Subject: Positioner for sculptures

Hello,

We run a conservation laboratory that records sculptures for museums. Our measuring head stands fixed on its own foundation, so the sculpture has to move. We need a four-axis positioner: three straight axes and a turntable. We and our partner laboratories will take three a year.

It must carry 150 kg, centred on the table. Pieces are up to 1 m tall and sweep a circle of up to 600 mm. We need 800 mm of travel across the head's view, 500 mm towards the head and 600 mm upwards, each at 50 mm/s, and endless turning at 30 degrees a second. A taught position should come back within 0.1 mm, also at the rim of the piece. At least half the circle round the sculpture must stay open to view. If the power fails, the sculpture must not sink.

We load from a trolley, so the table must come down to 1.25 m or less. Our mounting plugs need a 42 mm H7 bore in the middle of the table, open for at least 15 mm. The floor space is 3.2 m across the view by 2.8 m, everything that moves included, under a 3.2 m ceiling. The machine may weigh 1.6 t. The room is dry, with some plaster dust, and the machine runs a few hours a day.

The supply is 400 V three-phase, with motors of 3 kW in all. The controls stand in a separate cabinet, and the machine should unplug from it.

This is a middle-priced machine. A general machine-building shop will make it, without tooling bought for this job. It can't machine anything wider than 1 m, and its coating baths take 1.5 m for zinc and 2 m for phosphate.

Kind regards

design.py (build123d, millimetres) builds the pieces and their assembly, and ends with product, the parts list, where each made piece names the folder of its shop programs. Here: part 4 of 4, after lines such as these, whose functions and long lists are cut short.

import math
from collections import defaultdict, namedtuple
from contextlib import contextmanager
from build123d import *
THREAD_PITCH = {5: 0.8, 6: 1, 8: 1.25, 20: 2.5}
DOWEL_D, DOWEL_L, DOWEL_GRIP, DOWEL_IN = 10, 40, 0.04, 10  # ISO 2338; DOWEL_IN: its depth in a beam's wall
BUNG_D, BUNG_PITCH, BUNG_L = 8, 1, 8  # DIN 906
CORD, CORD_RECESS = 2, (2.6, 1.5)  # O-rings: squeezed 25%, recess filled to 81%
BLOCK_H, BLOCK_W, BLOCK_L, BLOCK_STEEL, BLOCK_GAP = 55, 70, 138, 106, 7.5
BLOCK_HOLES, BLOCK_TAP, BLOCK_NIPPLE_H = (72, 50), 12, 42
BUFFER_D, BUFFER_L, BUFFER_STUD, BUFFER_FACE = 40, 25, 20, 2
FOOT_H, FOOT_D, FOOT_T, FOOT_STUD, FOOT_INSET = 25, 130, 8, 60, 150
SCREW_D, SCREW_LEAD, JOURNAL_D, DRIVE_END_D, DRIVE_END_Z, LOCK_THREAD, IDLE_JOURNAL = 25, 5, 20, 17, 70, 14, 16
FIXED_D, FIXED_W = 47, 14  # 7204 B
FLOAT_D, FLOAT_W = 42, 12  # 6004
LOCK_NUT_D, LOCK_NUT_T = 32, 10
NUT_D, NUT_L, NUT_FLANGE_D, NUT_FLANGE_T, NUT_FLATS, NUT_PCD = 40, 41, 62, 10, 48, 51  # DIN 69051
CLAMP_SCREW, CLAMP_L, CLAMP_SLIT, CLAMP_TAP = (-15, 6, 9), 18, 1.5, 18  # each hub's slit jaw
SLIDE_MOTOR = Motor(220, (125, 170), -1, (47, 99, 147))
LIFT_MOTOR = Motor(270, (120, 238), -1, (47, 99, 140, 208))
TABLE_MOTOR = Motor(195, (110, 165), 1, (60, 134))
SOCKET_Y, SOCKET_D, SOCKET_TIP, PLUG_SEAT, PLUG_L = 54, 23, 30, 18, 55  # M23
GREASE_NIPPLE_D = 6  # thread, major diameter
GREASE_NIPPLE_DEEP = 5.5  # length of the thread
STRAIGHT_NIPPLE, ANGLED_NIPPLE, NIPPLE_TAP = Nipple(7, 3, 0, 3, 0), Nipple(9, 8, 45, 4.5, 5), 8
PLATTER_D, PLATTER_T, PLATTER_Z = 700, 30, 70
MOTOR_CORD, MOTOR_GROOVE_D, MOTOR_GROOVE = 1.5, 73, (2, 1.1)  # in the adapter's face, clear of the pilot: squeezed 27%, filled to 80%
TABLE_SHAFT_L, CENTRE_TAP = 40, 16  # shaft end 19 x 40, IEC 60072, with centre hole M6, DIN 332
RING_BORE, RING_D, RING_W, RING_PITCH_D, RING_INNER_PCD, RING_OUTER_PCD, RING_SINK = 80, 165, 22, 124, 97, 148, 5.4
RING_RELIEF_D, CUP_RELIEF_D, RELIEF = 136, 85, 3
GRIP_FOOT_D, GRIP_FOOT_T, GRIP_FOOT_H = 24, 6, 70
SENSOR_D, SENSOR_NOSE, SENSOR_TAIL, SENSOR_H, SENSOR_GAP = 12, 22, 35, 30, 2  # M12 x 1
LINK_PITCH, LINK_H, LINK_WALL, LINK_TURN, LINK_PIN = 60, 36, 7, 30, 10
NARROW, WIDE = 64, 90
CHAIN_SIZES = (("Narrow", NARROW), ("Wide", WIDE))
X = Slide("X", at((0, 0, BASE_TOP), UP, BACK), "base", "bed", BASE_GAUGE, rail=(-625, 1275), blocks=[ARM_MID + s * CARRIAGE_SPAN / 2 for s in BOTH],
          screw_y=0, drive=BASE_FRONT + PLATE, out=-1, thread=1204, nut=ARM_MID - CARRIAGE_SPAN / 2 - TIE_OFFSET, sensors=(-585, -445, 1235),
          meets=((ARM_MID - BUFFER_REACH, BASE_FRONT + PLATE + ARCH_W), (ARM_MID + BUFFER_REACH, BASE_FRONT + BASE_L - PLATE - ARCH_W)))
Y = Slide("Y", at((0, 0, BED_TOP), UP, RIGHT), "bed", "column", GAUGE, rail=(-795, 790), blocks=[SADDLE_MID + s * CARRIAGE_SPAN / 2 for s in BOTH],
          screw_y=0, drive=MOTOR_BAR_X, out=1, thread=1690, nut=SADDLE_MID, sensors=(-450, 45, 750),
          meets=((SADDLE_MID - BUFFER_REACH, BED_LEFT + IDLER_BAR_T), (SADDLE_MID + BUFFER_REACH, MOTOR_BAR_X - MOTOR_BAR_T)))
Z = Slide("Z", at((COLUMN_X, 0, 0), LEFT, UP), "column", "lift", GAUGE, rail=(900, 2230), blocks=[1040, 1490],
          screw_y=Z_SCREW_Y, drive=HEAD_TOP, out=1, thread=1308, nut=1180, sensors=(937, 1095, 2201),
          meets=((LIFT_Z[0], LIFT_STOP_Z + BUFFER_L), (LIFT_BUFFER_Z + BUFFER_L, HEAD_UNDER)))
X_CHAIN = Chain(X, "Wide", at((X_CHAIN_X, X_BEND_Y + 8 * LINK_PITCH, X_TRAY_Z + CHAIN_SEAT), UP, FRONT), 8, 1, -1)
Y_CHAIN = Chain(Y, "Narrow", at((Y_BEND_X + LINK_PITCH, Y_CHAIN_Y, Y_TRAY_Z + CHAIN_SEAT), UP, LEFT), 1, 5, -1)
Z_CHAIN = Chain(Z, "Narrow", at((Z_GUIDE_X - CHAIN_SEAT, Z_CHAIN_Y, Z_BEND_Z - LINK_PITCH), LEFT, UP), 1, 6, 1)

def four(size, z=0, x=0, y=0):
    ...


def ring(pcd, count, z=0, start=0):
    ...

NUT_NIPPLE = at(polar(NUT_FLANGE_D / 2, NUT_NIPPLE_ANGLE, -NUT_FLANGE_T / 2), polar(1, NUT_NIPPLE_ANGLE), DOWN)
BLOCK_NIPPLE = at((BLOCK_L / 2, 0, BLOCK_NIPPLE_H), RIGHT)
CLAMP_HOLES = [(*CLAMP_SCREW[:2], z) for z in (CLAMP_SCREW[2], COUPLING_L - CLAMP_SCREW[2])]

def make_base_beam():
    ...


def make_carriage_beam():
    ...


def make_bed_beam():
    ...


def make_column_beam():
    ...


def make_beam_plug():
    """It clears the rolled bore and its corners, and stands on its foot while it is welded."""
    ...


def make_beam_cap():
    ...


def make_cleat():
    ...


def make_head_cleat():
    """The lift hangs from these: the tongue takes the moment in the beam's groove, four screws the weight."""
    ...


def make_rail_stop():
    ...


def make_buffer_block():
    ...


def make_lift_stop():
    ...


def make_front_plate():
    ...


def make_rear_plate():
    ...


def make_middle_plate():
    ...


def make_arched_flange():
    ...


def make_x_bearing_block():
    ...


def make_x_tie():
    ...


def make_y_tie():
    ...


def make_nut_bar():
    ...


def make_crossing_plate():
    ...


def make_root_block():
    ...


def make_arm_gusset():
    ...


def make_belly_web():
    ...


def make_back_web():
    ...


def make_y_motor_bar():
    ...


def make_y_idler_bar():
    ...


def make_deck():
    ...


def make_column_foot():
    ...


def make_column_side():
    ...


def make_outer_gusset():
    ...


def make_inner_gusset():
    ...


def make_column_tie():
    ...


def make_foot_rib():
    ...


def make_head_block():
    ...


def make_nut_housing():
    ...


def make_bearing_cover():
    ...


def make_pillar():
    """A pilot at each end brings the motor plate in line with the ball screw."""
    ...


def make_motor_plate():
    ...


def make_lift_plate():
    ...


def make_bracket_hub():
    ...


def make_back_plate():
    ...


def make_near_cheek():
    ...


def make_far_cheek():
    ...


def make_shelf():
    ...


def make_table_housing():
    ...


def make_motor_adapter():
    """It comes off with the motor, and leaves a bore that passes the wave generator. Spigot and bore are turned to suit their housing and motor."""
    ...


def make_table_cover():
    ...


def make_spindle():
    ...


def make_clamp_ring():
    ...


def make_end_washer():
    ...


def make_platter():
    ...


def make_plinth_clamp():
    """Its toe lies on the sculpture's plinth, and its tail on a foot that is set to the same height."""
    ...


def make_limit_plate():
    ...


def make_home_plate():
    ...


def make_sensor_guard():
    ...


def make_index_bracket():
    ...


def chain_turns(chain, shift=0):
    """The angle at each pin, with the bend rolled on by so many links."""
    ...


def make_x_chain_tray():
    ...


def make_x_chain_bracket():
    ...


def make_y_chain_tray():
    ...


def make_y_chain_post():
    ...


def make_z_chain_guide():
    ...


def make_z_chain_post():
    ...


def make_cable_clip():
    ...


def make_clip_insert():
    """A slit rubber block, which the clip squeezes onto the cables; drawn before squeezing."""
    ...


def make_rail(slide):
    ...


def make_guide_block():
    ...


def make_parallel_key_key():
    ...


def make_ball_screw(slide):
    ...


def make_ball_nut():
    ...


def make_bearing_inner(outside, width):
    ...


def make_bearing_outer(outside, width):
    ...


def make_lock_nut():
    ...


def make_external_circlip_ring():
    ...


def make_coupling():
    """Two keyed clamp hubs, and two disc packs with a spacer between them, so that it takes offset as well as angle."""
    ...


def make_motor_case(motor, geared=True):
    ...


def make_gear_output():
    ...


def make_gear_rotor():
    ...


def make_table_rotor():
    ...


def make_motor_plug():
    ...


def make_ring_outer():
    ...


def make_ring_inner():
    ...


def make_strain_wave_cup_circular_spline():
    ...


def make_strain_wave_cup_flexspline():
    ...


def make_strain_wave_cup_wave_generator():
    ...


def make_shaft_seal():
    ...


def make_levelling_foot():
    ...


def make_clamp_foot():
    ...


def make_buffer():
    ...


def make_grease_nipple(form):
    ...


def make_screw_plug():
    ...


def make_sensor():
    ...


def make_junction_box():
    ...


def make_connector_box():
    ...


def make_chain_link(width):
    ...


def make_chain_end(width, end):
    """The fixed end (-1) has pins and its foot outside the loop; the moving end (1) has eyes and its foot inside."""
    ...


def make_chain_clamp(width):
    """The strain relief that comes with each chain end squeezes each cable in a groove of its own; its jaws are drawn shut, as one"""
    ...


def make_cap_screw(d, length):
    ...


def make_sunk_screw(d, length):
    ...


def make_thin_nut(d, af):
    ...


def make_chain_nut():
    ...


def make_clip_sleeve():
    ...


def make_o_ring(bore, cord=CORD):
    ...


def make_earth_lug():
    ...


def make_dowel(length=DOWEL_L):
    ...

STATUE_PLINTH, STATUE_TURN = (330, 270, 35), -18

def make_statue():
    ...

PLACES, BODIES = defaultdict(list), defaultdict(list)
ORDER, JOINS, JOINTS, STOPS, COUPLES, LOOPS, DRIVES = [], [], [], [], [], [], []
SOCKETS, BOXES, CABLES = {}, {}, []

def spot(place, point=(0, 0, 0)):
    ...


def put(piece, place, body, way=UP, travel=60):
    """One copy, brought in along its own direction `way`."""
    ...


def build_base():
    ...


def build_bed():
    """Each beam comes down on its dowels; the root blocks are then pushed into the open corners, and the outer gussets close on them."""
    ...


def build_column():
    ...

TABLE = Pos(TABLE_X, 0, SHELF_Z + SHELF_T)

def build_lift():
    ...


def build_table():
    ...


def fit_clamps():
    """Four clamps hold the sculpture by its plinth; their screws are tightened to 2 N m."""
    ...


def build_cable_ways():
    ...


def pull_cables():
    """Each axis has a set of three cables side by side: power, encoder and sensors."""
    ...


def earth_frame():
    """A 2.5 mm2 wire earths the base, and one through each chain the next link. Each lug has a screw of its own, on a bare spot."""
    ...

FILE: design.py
def pose(x, y, z, c):
    """A step of the show. x, y and z count the links by which each chain rolls on; two pins of each chain find their own angle."""
    move = {"C": c}
    for chain, links, free in ((X_CHAIN, x, (8, 14)), (Y_CHAIN, y, (5, 11)), (Z_CHAIN, z, (5, 11))):
        move[chain.slide.name] = 2 * LINK_PITCH * links
        for k, (now, drawn) in enumerate(zip(chain_turns(chain, chain.sense * links), chain_turns(chain)[:-1]), 1):
            if k not in free:
                move[f"{chain.slide.name} chain {k}"] = now - drawn
    return {"move": move, "seconds": 0.8, "steady": True}


def copies(piece, shape):
    return [place * shape for place in PLACES[piece]]


def made(material, finish, *names):
    return {name: {"folder": name.lower().replace(" ", "_"), "material": material, "finish": finish} for name in names}


def bought(name, material, finish, grams, *threads, **more):
    return {"bought": name, "material": material, "finish": finish, "grams": grams, **({"threads": list(threads)} if threads else {}), **more}


def thread(male, d, pitch, start, end):
    return {"male": male, "d": d, "pitch": pitch, "from": start, "to": end}


def axial(male, d, pitch, z0, z1):
    return thread(male, d, pitch, (0, 0, z0), (0, 0, z1))


def nipple_thread(place):
    return thread(False, GREASE_NIPPLE_D, THREAD_PITCH[GREASE_NIPPLE_D], spot(place), spot(place, (0, 0, -NIPPLE_TAP)))


def socket_threads(motor):
    return [thread(True, SOCKET_D, 1, (motor.swing * 15, SOCKET_Y, z), (motor.swing * SOCKET_TIP, SOCKET_Y, z)) for z in motor.sockets]


STEEL, BEAM_STEEL, ALUMINIUM, RUBBER = "mild steel S235", "structural steel S355", "aluminium 6061-T6", "rubber NBR"
SLIDE_SERVO = "AC servo motor 750 W 400 V 2.4 N m with planetary gearbox 5:1 and absolute encoder"
LIFT_SERVO = SLIDE_SERVO + ", 24 V spring brake"
TABLE_SERVO = "AC servo motor 750 W 400 V 2.4 N m with absolute encoder, keyed shaft 19 x 40 and shaft seal"
WAVE_SET = "strain wave reducer, cup component set 32, 100 to 1, 137 N m, output 8 x M8, input bored 19"
TABLE_BEARING = "bolted crossed roller bearing 80 x 165 x 22, static 50.9 kN"
FIXED_BEARING, FLOATING_BEARING = "angular contact ball bearing 7204 B-2RS, 20 x 47 x 14", "ball bearing 6004-2RS, 20 x 42 x 12"

if __name__ == "__main__":
    build_base()
    build_bed()
    build_column()
    build_lift()
    build_table()
    earth_frame()
    build_cable_ways()
    pull_cables()
    JOINS.append([put("Statue", TABLE * Pos(0, 0, PLATTER_Z + PLATTER_T) * Rot(0, 0, STATUE_TURN), "C"), "Platter-1", "rests"])
    fit_clamps()

    assembly = Compound(children=[
        *copies("Base beam", make_base_beam()),  # Base beam
        *copies("Carriage beam", make_carriage_beam()),  # Carriage beam
        *copies("Bed beam", make_bed_beam()),  # Bed beam
        *copies("Column beam", make_column_beam()),  # Column beam
        *copies("Beam plug", make_beam_plug()),  # Beam plug
        *copies("Beam cap", make_beam_cap()),  # Beam cap
        *copies("Cleat", make_cleat()),  # Cleat
        *copies("Head cleat", make_head_cleat()),  # Head cleat
        *copies("Rail stop", make_rail_stop()),  # Rail stop
        *copies("Buffer block", make_buffer_block()),  # Buffer block
        *copies("Lift stop", make_lift_stop()),  # Lift stop
        *copies("Front plate", make_front_plate()),  # Front plate
        *copies("Rear plate", make_rear_plate()),  # Rear plate
        *copies("Middle plate", make_middle_plate()),  # Middle plate
        *copies("Arched flange", make_arched_flange()),  # Arched flange
        *copies("X bearing block", make_x_bearing_block()),  # X bearing block
        *copies("X tie", make_x_tie()),  # X tie
        *copies("Y tie", make_y_tie()),  # Y tie
        *copies("Nut bar", make_nut_bar()),  # Nut bar
        *copies("Crossing plate", make_crossing_plate()),  # Crossing plate
        *copies("Root block", make_root_block()),  # Root block
        *copies("Arm gusset", make_arm_gusset()),  # Arm gusset
        *copies("Belly web", make_belly_web()),  # Belly web
        *copies("Back web", make_back_web()),  # Back web
        *copies("Y motor bar", make_y_motor_bar()),  # Y motor bar
        *copies("Y idler bar", make_y_idler_bar()),  # Y idler bar
        *copies("Deck", make_deck()),  # Deck
        *copies("Column foot", make_column_foot()),  # Column foot
        *copies("Column side", make_column_side()),  # Column side
        *copies("Outer gusset", make_outer_gusset()),  # Outer gusset
        *copies("Inner gusset", make_inner_gusset()),  # Inner gusset
        *copies("Column tie", make_column_tie()),  # Column tie
        *copies("Foot rib", make_foot_rib()),  # Foot rib
        *copies("Head block", make_head_block()),  # Head block
        *copies("Nut housing", make_nut_housing()),  # Nut housing
        *copies("Bearing cover", make_bearing_cover()),  # Bearing cover
        *copies("Pillar", make_pillar()),  # Pillar
        *copies("Motor plate", make_motor_plate()),  # Motor plate
        *copies("Lift plate", make_lift_plate()),  # Lift plate
        *copies("Bracket hub", make_bracket_hub()),  # Bracket hub
        *copies("Back plate", make_back_plate()),  # Back plate
        *copies("Near cheek", make_near_cheek()),  # Near cheek
        *copies("Far cheek", make_far_cheek()),  # Far cheek
        *copies("Shelf", make_shelf()),  # Shelf
        *copies("Table housing", make_table_housing()),  # Table housing
        *copies("Table cover", make_table_cover()),  # Table cover
        *copies("Motor adapter", make_motor_adapter()),  # Motor adapter
        *copies("Spindle", make_spindle()),  # Spindle
        *copies("Clamp ring", make_clamp_ring()),  # Clamp ring
        *copies("End washer", make_end_washer()),  # End washer
        *copies("Platter", make_platter()),  # Platter
        *copies("Plinth clamp", make_plinth_clamp()),  # Plinth clamp
        *copies("Limit plate", make_limit_plate()),  # Limit plate
        *copies("Home plate", make_home_plate()),  # Home plate
        *copies("Sensor guard", make_sensor_guard()),  # Sensor guard
        *copies("Index bracket", make_index_bracket()),  # Index bracket
        *copies("X chain tray", make_x_chain_tray()),  # X chain tray
        *copies("X chain bracket", make_x_chain_bracket()),  # X chain bracket
        *copies("Y chain tray", make_y_chain_tray()),  # Y chain tray
        *copies("Y chain post", make_y_chain_post()),  # Y chain post
        *copies("Z chain guide", make_z_chain_guide()),  # Z chain guide
        *copies("Z chain post", make_z_chain_post()),  # Z chain post
        *copies("Cable clip", make_cable_clip()),  # Cable clip
        *copies("Clip insert", make_clip_insert()),  # Clip insert
        *copies("X rail", make_rail(X)),  # X rail
        *copies("X ball screw", make_ball_screw(X)),  # X ball screw
        *copies("X ball nut", make_ball_nut()),  # X ball nut
        *copies("Y rail", make_rail(Y)),  # Y rail
        *copies("Y ball screw", make_ball_screw(Y)),  # Y ball screw
        *copies("Y ball nut", make_ball_nut()),  # Y ball nut
        *copies("Z rail", make_rail(Z)),  # Z rail
        *copies("Z ball screw", make_ball_screw(Z)),  # Z ball screw
        *copies("Z ball nut", make_ball_nut()),  # Z ball nut
        *copies("Guide block", make_guide_block()),  # Guide block
        *copies("Lock nut", make_lock_nut()),  # Lock nut
        *copies("Circlip", make_external_circlip_ring()),  # Circlip
        *copies("Coupling", make_coupling()),  # Coupling
        *copies("Key", make_parallel_key_key()),  # Key
        *copies("Motor plug", make_motor_plug()),  # Motor plug
        *copies("Circular spline", make_strain_wave_cup_circular_spline()),  # Circular spline
        *copies("Flexspline", make_strain_wave_cup_flexspline()),  # Flexspline
        *copies("Wave generator", make_strain_wave_cup_wave_generator()),  # Wave generator
        *copies("Shaft seal", make_shaft_seal()),  # Shaft seal
        *copies("Levelling foot", make_levelling_foot()),  # Levelling foot
        *copies("Clamp foot", make_clamp_foot()),  # Clamp foot
        *copies("Buffer", make_buffer()),  # Buffer
        *copies("Grease nipple", make_grease_nipple(STRAIGHT_NIPPLE)),  # Grease nipple
        *copies("Angled nipple", make_grease_nipple(ANGLED_NIPPLE)),  # Angled nipple
        *copies("Screw plug", make_screw_plug()),  # Screw plug
        *copies("Sensor", make_sensor()),  # Sensor
        *copies("Junction box", make_junction_box()),  # Junction box
        *copies("Connector box", make_connector_box()),  # Connector box
        *copies("Fixed bearing inner ring", make_bearing_inner(FIXED_D, FIXED_W)),  # Fixed bearing inner ring
        *copies("Fixed bearing outer ring", make_bearing_outer(FIXED_D, FIXED_W)),  # Fixed bearing outer ring
        *copies("Floating bearing inner ring", make_bearing_inner(FLOAT_D, FLOAT_W)),  # Floating bearing inner ring
        *copies("Floating bearing outer ring", make_bearing_outer(FLOAT_D, FLOAT_W)),  # Floating bearing outer ring
        *copies("Table bearing outer ring", make_ring_outer()),  # Table bearing outer ring
        *copies("Table bearing inner ring", make_ring_inner()),  # Table bearing inner ring
        *copies("Slide motor case", make_motor_case(SLIDE_MOTOR)),  # Slide motor case
        *copies("Slide motor rotor", make_gear_rotor()),  # Slide motor rotor
        *copies("Slide motor output", make_gear_output()),  # Slide motor output
        *copies("Lift motor case", make_motor_case(LIFT_MOTOR)),  # Lift motor case
        *copies("Lift motor rotor", make_gear_rotor()),  # Lift motor rotor
        *copies("Lift motor output", make_gear_output()),  # Lift motor output
        *copies("Table motor case", make_motor_case(TABLE_MOTOR, geared=False)),  # Table motor case
        *copies("Table motor rotor", make_table_rotor()),  # Table motor rotor
        *copies("Narrow chain link", make_chain_link(NARROW)),  # Narrow chain link
        *copies("Narrow chain fixed end", make_chain_end(NARROW, -1)),  # Narrow chain fixed end
        *copies("Narrow chain moving end", make_chain_end(NARROW, 1)),  # Narrow chain moving end
        *copies("Wide chain link", make_chain_link(WIDE)),  # Wide chain link
        *copies("Wide chain fixed end", make_chain_end(WIDE, -1)),  # Wide chain fixed end
        *copies("Wide chain moving end", make_chain_end(WIDE, 1)),  # Wide chain moving end
        *copies("Narrow chain fixed end cable clamp", make_chain_clamp(NARROW)),  # Narrow chain fixed end cable clamp
        *copies("Narrow chain moving end cable clamp", make_chain_clamp(NARROW)),  # Narrow chain moving end cable clamp
        *copies("Wide chain fixed end cable clamp", make_chain_clamp(WIDE)),  # Wide chain fixed end cable clamp
        *copies("Wide chain moving end cable clamp", make_chain_clamp(WIDE)),  # Wide chain moving end cable clamp
        *copies("Screw M5x16", make_cap_screw(5, 16)),  # Screw M5x16
        *copies("Screw M5x20", make_cap_screw(5, 20)),  # Screw M5x20
        *copies("Screw M5x25", make_cap_screw(5, 25)),  # Screw M5x25
        *copies("Screw M6x16", make_cap_screw(6, 16)),  # Screw M6x16
        *copies("Screw M6x20", make_cap_screw(6, 20)),  # Screw M6x20
        *copies("Screw M6x25", make_cap_screw(6, 25)),  # Screw M6x25
        *copies("Screw M6x50", make_cap_screw(6, 50)),  # Screw M6x50
        *copies("Screw M8x10", make_cap_screw(8, 10)),  # Screw M8x10
        *copies("Screw M8x16", make_cap_screw(8, 16)),  # Screw M8x16
        *copies("Screw M8x20", make_cap_screw(8, 20)),  # Screw M8x20
        *copies("Screw M8x25", make_cap_screw(8, 25)),  # Screw M8x25
        *copies("Screw M8x30", make_cap_screw(8, 30)),  # Screw M8x30
        *copies("Screw M8x35", make_cap_screw(8, 35)),  # Screw M8x35
        *copies("Screw M8x40", make_cap_screw(8, 40)),  # Screw M8x40
        *copies("Screw M8x45", make_cap_screw(8, 45)),  # Screw M8x45
        *copies("Screw M8x50", make_cap_screw(8, 50)),  # Screw M8x50
        *copies("Screw M8x60", make_cap_screw(8, 60)),  # Screw M8x60
        *copies("Screw M8x90", make_cap_screw(8, 90)),  # Screw M8x90
        *copies("Screw M8x130", make_cap_screw(8, 130)),  # Screw M8x130
        *copies("Sunk screw M5x12", make_sunk_screw(5, 12)),  # Sunk screw M5x12
        *copies("Sunk screw M5x16", make_sunk_screw(5, 16)),  # Sunk screw M5x16
        *copies("Sunk screw M8x20", make_sunk_screw(8, 20)),  # Sunk screw M8x20
        *copies("Foot nut", make_thin_nut(20, 30)),  # Foot nut
        *copies("Sensor nut", make_thin_nut(12, 18)),  # Sensor nut
        *copies("Index nut", make_thin_nut(8, 13)),  # Index nut
        *copies("Clamp nut", make_thin_nut(8, 13)),  # Clamp nut
        *copies("Chain nut", make_chain_nut()),  # Chain nut
        *copies("Motor O-ring", make_o_ring(MOTOR_GROOVE_D, MOTOR_CORD)),  # Motor O-ring
        *copies("Adapter O-ring", make_o_ring(CUP_RELIEF_D)),  # Adapter O-ring
        *copies("Cover O-ring", make_o_ring(RING_D)),  # Cover O-ring
        *copies("Earth lug", make_earth_lug()),  # Earth lug
        *copies("Clip sleeve", make_clip_sleeve()),  # Clip sleeve
        *copies("Dowel", make_dowel()),  # Dowel
        *copies("Dowel 10x20", make_dowel(20)),  # Dowel 10x20
        *copies("Dowel 10x30", make_dowel(30)),  # Dowel 10x30
        *copies("Dowel 10x60", make_dowel(60)),  # Dowel 10x60
        *copies("Statue", make_statue()),  # Statue
    ])

    product = {
        "name": "Four-axis sculpture positioner",
        "yearly": 3,
        "pieces": {
            **made(BEAM_STEEL, "#6b7273 paint", "Base beam"),  # painted, as they are too long for the phosphate bath
            **made(BEAM_STEEL, "#6b7273 steel", "Carriage beam", "Bed beam", "Column beam"),
            **made(STEEL, "#6b7273 steel", "Beam plug"),
            **made(STEEL, "#9cabaa zinc steel", "Beam cap", "Cleat", "Rail stop", "Buffer block", "Lift stop", "Front plate", "Rear plate", "Middle plate", "Arched flange", "X bearing block",
                   "X tie", "Y tie", "Nut bar", "Crossing plate", "Arm gusset", "Y motor bar", "Y idler bar", "Deck", "Column foot", "Column tie", "Foot rib", "Nut housing"),
            **made(STEEL, "#a0a791 zinc steel", "Belly web", "Outer gusset", "Inner gusset"),
            **made(STEEL, "#a0a791 zinc steel", "Back web", "Column side"),  # hot-dip galvanised, as they are too long for the plating bath
            **made(STEEL, "zinc steel", "Bearing cover", "Motor plate", "Clamp ring", "End washer", "Index bracket", "X chain tray", "X chain bracket", "Y chain tray",
                   "Z chain guide", "Z chain post"),
            **made(STEEL, "blackened steel", "Head cleat", "Root block", "Limit plate", "Home plate", "Y chain post"),
            **made(STEEL, "black paint", "Sensor guard"),
            **made("free-cutting steel 11SMnPb30", "zinc steel", "Pillar"),
            **made("steel C45", "blackened steel", "Spindle"),
            **made(ALUMINIUM, "aluminium", "Head block", "Lift plate", "Bracket hub", "Back plate", "Near cheek", "Far cheek", "Shelf"),
            **made(ALUMINIUM, "#15171a aluminium", "Table housing", "Table cover", "Motor adapter", "Platter"),
            **made("acetal (POM)", "white plastic", "Cable clip", "Plinth clamp"),
            **made(RUBBER, "black rubber", "Clip insert"),
            **{f"{s.name} rail": bought(f"profile rail 35, {s.rail[1] - s.rail[0]} long, holes at 100", "bearing steel", "ground steel", round(6.3 * (s.rail[1] - s.rail[0]))) for s in (X, Y, Z)},
            "Guide block": bought("profile rail carriage 35, long, 60.2 kN", "bearing steel", "ground steel", 1920, nipple_thread(BLOCK_NIPPLE),
                                  *[thread(False, 8, 1.25, (x, y, z), (x, y, z - BLOCK_TAP)) for x, y, z in four(BLOCK_HOLES, BLOCK_H)]),
            **{f"{s.name} ball screw": bought(f"ball screw and nut 25 x 5, thread {s.thread} long, 16.9 kN", "bearing steel", "bright steel", round(3.5 * s.thread + 250),
                                              axial(True, SCREW_D, SCREW_LEAD, -2 * FIXED_W - s.thread, -2 * FIXED_W), axial(True, JOURNAL_D, 1, -1, LOCK_THREAD)) for s in (X, Y, Z)},
            **{f"{s.name} ball nut": bought(f"ball screw and nut 25 x 5, thread {s.thread} long, 16.9 kN", "bearing steel", "grey steel", 368,
                                            axial(False, SCREW_D, SCREW_LEAD, -NUT_FLANGE_T, NUT_L), nipple_thread(NUT_NIPPLE)) for s in (X, Y, Z)},
            "Fixed bearing inner ring": bought(FIXED_BEARING, "bearing steel", "ground steel", 50),
            "Fixed bearing outer ring": bought(FIXED_BEARING, "bearing steel", "ground steel", 60),
            "Floating bearing inner ring": bought(FLOATING_BEARING, "bearing steel", "ground steel", 30),
            "Floating bearing outer ring": bought(FLOATING_BEARING, "bearing steel", "ground steel", 39),
            "Lock nut": bought("self-locking slotted shaft nut M20x1", "steel", "blackened steel", 35, axial(False, JOURNAL_D, 1, 0, LOCK_NUT_T)),
            "Circlip": bought("shaft circlip DIN 471 20 x 1.2, groove 19 x 1.3", "spring steel", "blackened steel", 1.3),
            "Coupling": bought("double disc coupling 80, keyed clamp hubs 17 and 19, 60 N m, offset 0.3", "steel", "blackened steel", 1500,
                               *[thread(False, 5, 0.8, (x, -CLAMP_SLIT / 2, z), (x, y - CLAMP_TAP, z)) for x, y, z in CLAMP_HOLES]),
            "Key": bought("parallel key DIN6885 A 5 x 5 x 25, steel C45", "steel", "bright steel", 4.7),
            "Slide motor case": bought(SLIDE_SERVO, "aluminium", "aluminium", 3000, *socket_threads(SLIDE_MOTOR)),
            "Slide motor rotor": bought(SLIDE_SERVO, "steel", "bright steel", 1000),
            "Slide motor output": bought(SLIDE_SERVO, "steel", "bright steel", 700),
            "Lift motor case": bought(LIFT_SERVO, "aluminium", "aluminium", 3900, *socket_threads(LIFT_MOTOR)),
            "Lift motor rotor": bought(LIFT_SERVO, "steel", "bright steel", 1000),
            "Lift motor output": bought(LIFT_SERVO, "steel", "bright steel", 700),
            "Table motor case": bought(TABLE_SERVO, "aluminium", "dark grey paint", 2400, *socket_threads(TABLE_MOTOR)),
            "Table motor rotor": bought(TABLE_SERVO, "steel", "bright steel", 1100, axial(False, 6, 1, -TABLE_SHAFT_L, CENTRE_TAP - TABLE_SHAFT_L)),
            "Motor plug": bought("keyed M23 cable plug, 630 V 20 A", "brass", "nickel", 90, axial(False, SOCKET_D, 1, 0, SOCKET_TIP - PLUG_SEAT)),
            "Table bearing outer ring": bought(TABLE_BEARING, "bearing steel", "ground steel", 1479),
            "Table bearing inner ring": bought(TABLE_BEARING, "bearing steel", "ground steel", 1121,
                                               *[thread(False, 5, 0.8, (x, y, RING_W), (x, y, 0)) for x, y, _ in ring(RING_INNER_PCD, 10)]),
            "Circular spline": bought(WAVE_SET, "cast iron", "grey steel", 445),
            "Flexspline": bought(WAVE_SET, "alloy steel", "bright steel", 178),
            "Wave generator": bought(WAVE_SET, "bearing steel", "bright steel", 267),
            "Shaft seal": bought("rotary shaft seal 115 x 140 x 12, NBR", "rubber NBR", "black rubber", 80),
            "Levelling foot": bought("levelling foot M20, steel base 130, 2000 kg", "steel", "grey steel", 950, axial(True, 20, 2.5, FOOT_T + 6, FOOT_STUD)),
            "Clamp foot": bought("levelling foot M8, plastic base 24, 70 high", "steel", "zinc steel", 30, axial(True, 8, 1.25, GRIP_FOOT_T, GRIP_FOOT_H)),
            "Buffer": bought("polyurethane buffer 40 x 25, 90 Shore A, steel faces, stud M8 x 20", "polyurethane rubber", "black rubber", 78, axial(True, 8, 1.25, -BUFFER_STUD, 0)),

            # Blocks, ball nuts and table bearing take lithium grease, NLGI 2.
            "Grease nipple": bought("grease nipple M6, DIN 71412 A, straight", "steel", "zinc steel", 3.1, axial(True, GREASE_NIPPLE_D, 1, -GREASE_NIPPLE_DEEP, 0)),
            "Angled nipple": bought("grease nipple M6, DIN 71412 B, 45 degrees", "steel", "zinc steel", 6.1, axial(True, GREASE_NIPPLE_D, 1, -GREASE_NIPPLE_DEEP, 0)),
            "Screw plug": bought("taper screw plug DIN906 M8x1, steel, hexagon socket 4", "steel", "blackened steel", 2.5, axial(True, BUNG_D, BUNG_PITCH, -BUNG_L, 0)),
            "Sensor": bought("inductive proximity sensor M12x1, 24 V, 4 mm, with lead", "brass", "nickel", 35, axial(True, SENSOR_D, 1, -SENSOR_NOSE, 0)),
            "Junction box": bought("sensor junction box, 4 x M12, 24 V 4 A", "PBT-GF30", "#7fa6b0 plastic", 140),
            "Connector box": bought("die-cast connector box with cable entries and two 24 B sockets, 500 V 16 A", "aluminium", "grey paint", 2200),
            **{f"{size} chain link": bought(f"energy chain link, pitch 60, {width} x 36, radius 116", "PA6-GF30", "black plastic", width) for size, width in CHAIN_SIZES},
            **{f"{size} chain {end}{part}": bought(f"energy chain {end} with strain relief clamp, {width} x 36", "PA6-GF30", "black plastic", grams)
               for size, width in CHAIN_SIZES for end in ("fixed end", "moving end") for part, grams in (("", width), (" cable clamp", 20))},
            **{name: {"bought": "ISO4762 " + name.split()[-1], "finish": "zinc steel"} for name in PLACES if name.startswith("Screw M")},
            "Screw M8x130": {"bought": "ISO4762 M8x130", "finish": "blackened steel"},  # class 12.9, for a fast run into a buffer; zinc plating could make it brittle
            **{name: {"bought": "ISO10642 " + name.split()[-1], "finish": "zinc steel"} for name in PLACES if name.startswith("Sunk screw")},
            "Foot nut": {"bought": "ISO4035 M20"},
            "Sensor nut": {"bought": "ISO4035 M12x1"},
            "Index nut": {"bought": "ISO4035 M8"},
            "Clamp nut": {"bought": "ISO4035 M8"},
            "Chain nut": {"bought": "ISO7040 M5"},
            **{f"{name} O-ring": {"bought": f"ORING {d}x{cord}"} for name, d, cord in (("Motor", MOTOR_GROOVE_D, MOTOR_CORD), ("Adapter", CUP_RELIEF_D, CORD), ("Cover", RING_D, CORD))},
            "Earth lug": bought("bare crimp ring lug DIN 46234, M8, 2.5 mm2", "copper", "tin", 1),
            "Clip sleeve": bought("steel spacer sleeve for M6, 8 x 6.2 x 42", "steel", "zinc steel", 6.6),
            "Dowel": {"bought": f"ISO2338 {DOWEL_D}x{DOWEL_L}"},
            **{name: {"bought": "ISO2338 " + name.split()[-1]} for name in PLACES if name.startswith("Dowel ")},
            "Statue": bought("plaster statue, the workpiece", "plaster", "white paint", 45000, prop=True),  # the customer's object, not a purchase; the plinth clamps hold it
        },
        "bodies": BODIES,
        # The wave generator's end screw and all screws in the spindle go in with threadlocker, which also seals them; not listed
        "joins": JOINS,
        "joints": JOINTS,
        "stops": STOPS,
        "loops": LOOPS,
        "couples": COUPLES,
        # Rated and peak are the drives' set limits; motor and gearing give 12 N m at each screw and 137 N m at the platter.
        "drives": DRIVES,
        "tools": [{"on": "Platter-1", "at": spot(TABLE, (0, 0, PLATTER_Z + PLATTER_T)), "payload_kg": 150}],
        "carries": [{"on": ["Platter-1"], "newtons": 1500}],
        # The control cabinet stands apart and plugs into the connector box on the base.
        # 400 V three-phase, 16 A, feeds four servo drives there. Each gives its motor 2 A, 6 A at peak, through a red cable (4 x 1.5 mm2 with earth, and a brake pair).
        # Each drive has its own breaker and limits its motor's current against overload.
        # 5 V, 0.3 A, from each drive feeds that motor's absolute encoder through a grey cable.
        # 24 V, 5 A, from the cabinet's supply feeds the Z brake (0.5 A, from the Z drive's brake output, in the Z power cable) and the ten sensors (10 mA each).
        # Each sensor's lead plugs into the junction box of its link; one black cable from each box reaches the controller's limit, home and index inputs.
        # Each motor is earthed through its power cable, and each link by a green and yellow wire from the connector box.
        # The ties that hold the sensor leads along the beams are not drawn
        # X cables lie on the floor, under a rubber cover that comes with the machine and is not drawn.
        # Y cables pass the X chain; Z cables the X and Y chains; C cables all three.
        # The cabinet's stop button and the room's door switch open a safety relay, which takes the torque off all four drives and lets the Z brake close.
        "cables": CABLES,
        "order": ORDER,
        "show": [pose(*links, 45 * k) for k, links in enumerate([(1, -1, 1), (2, -2, 2), (3, -3, 3), (4, -4, 4), (3, -3, 3), (2, -2, 2), (1, -1, 1), (0, 0, 0)], 1)],
        "spec": {"grams": 1400000, "volts": 400, "watts": 3000},
    }
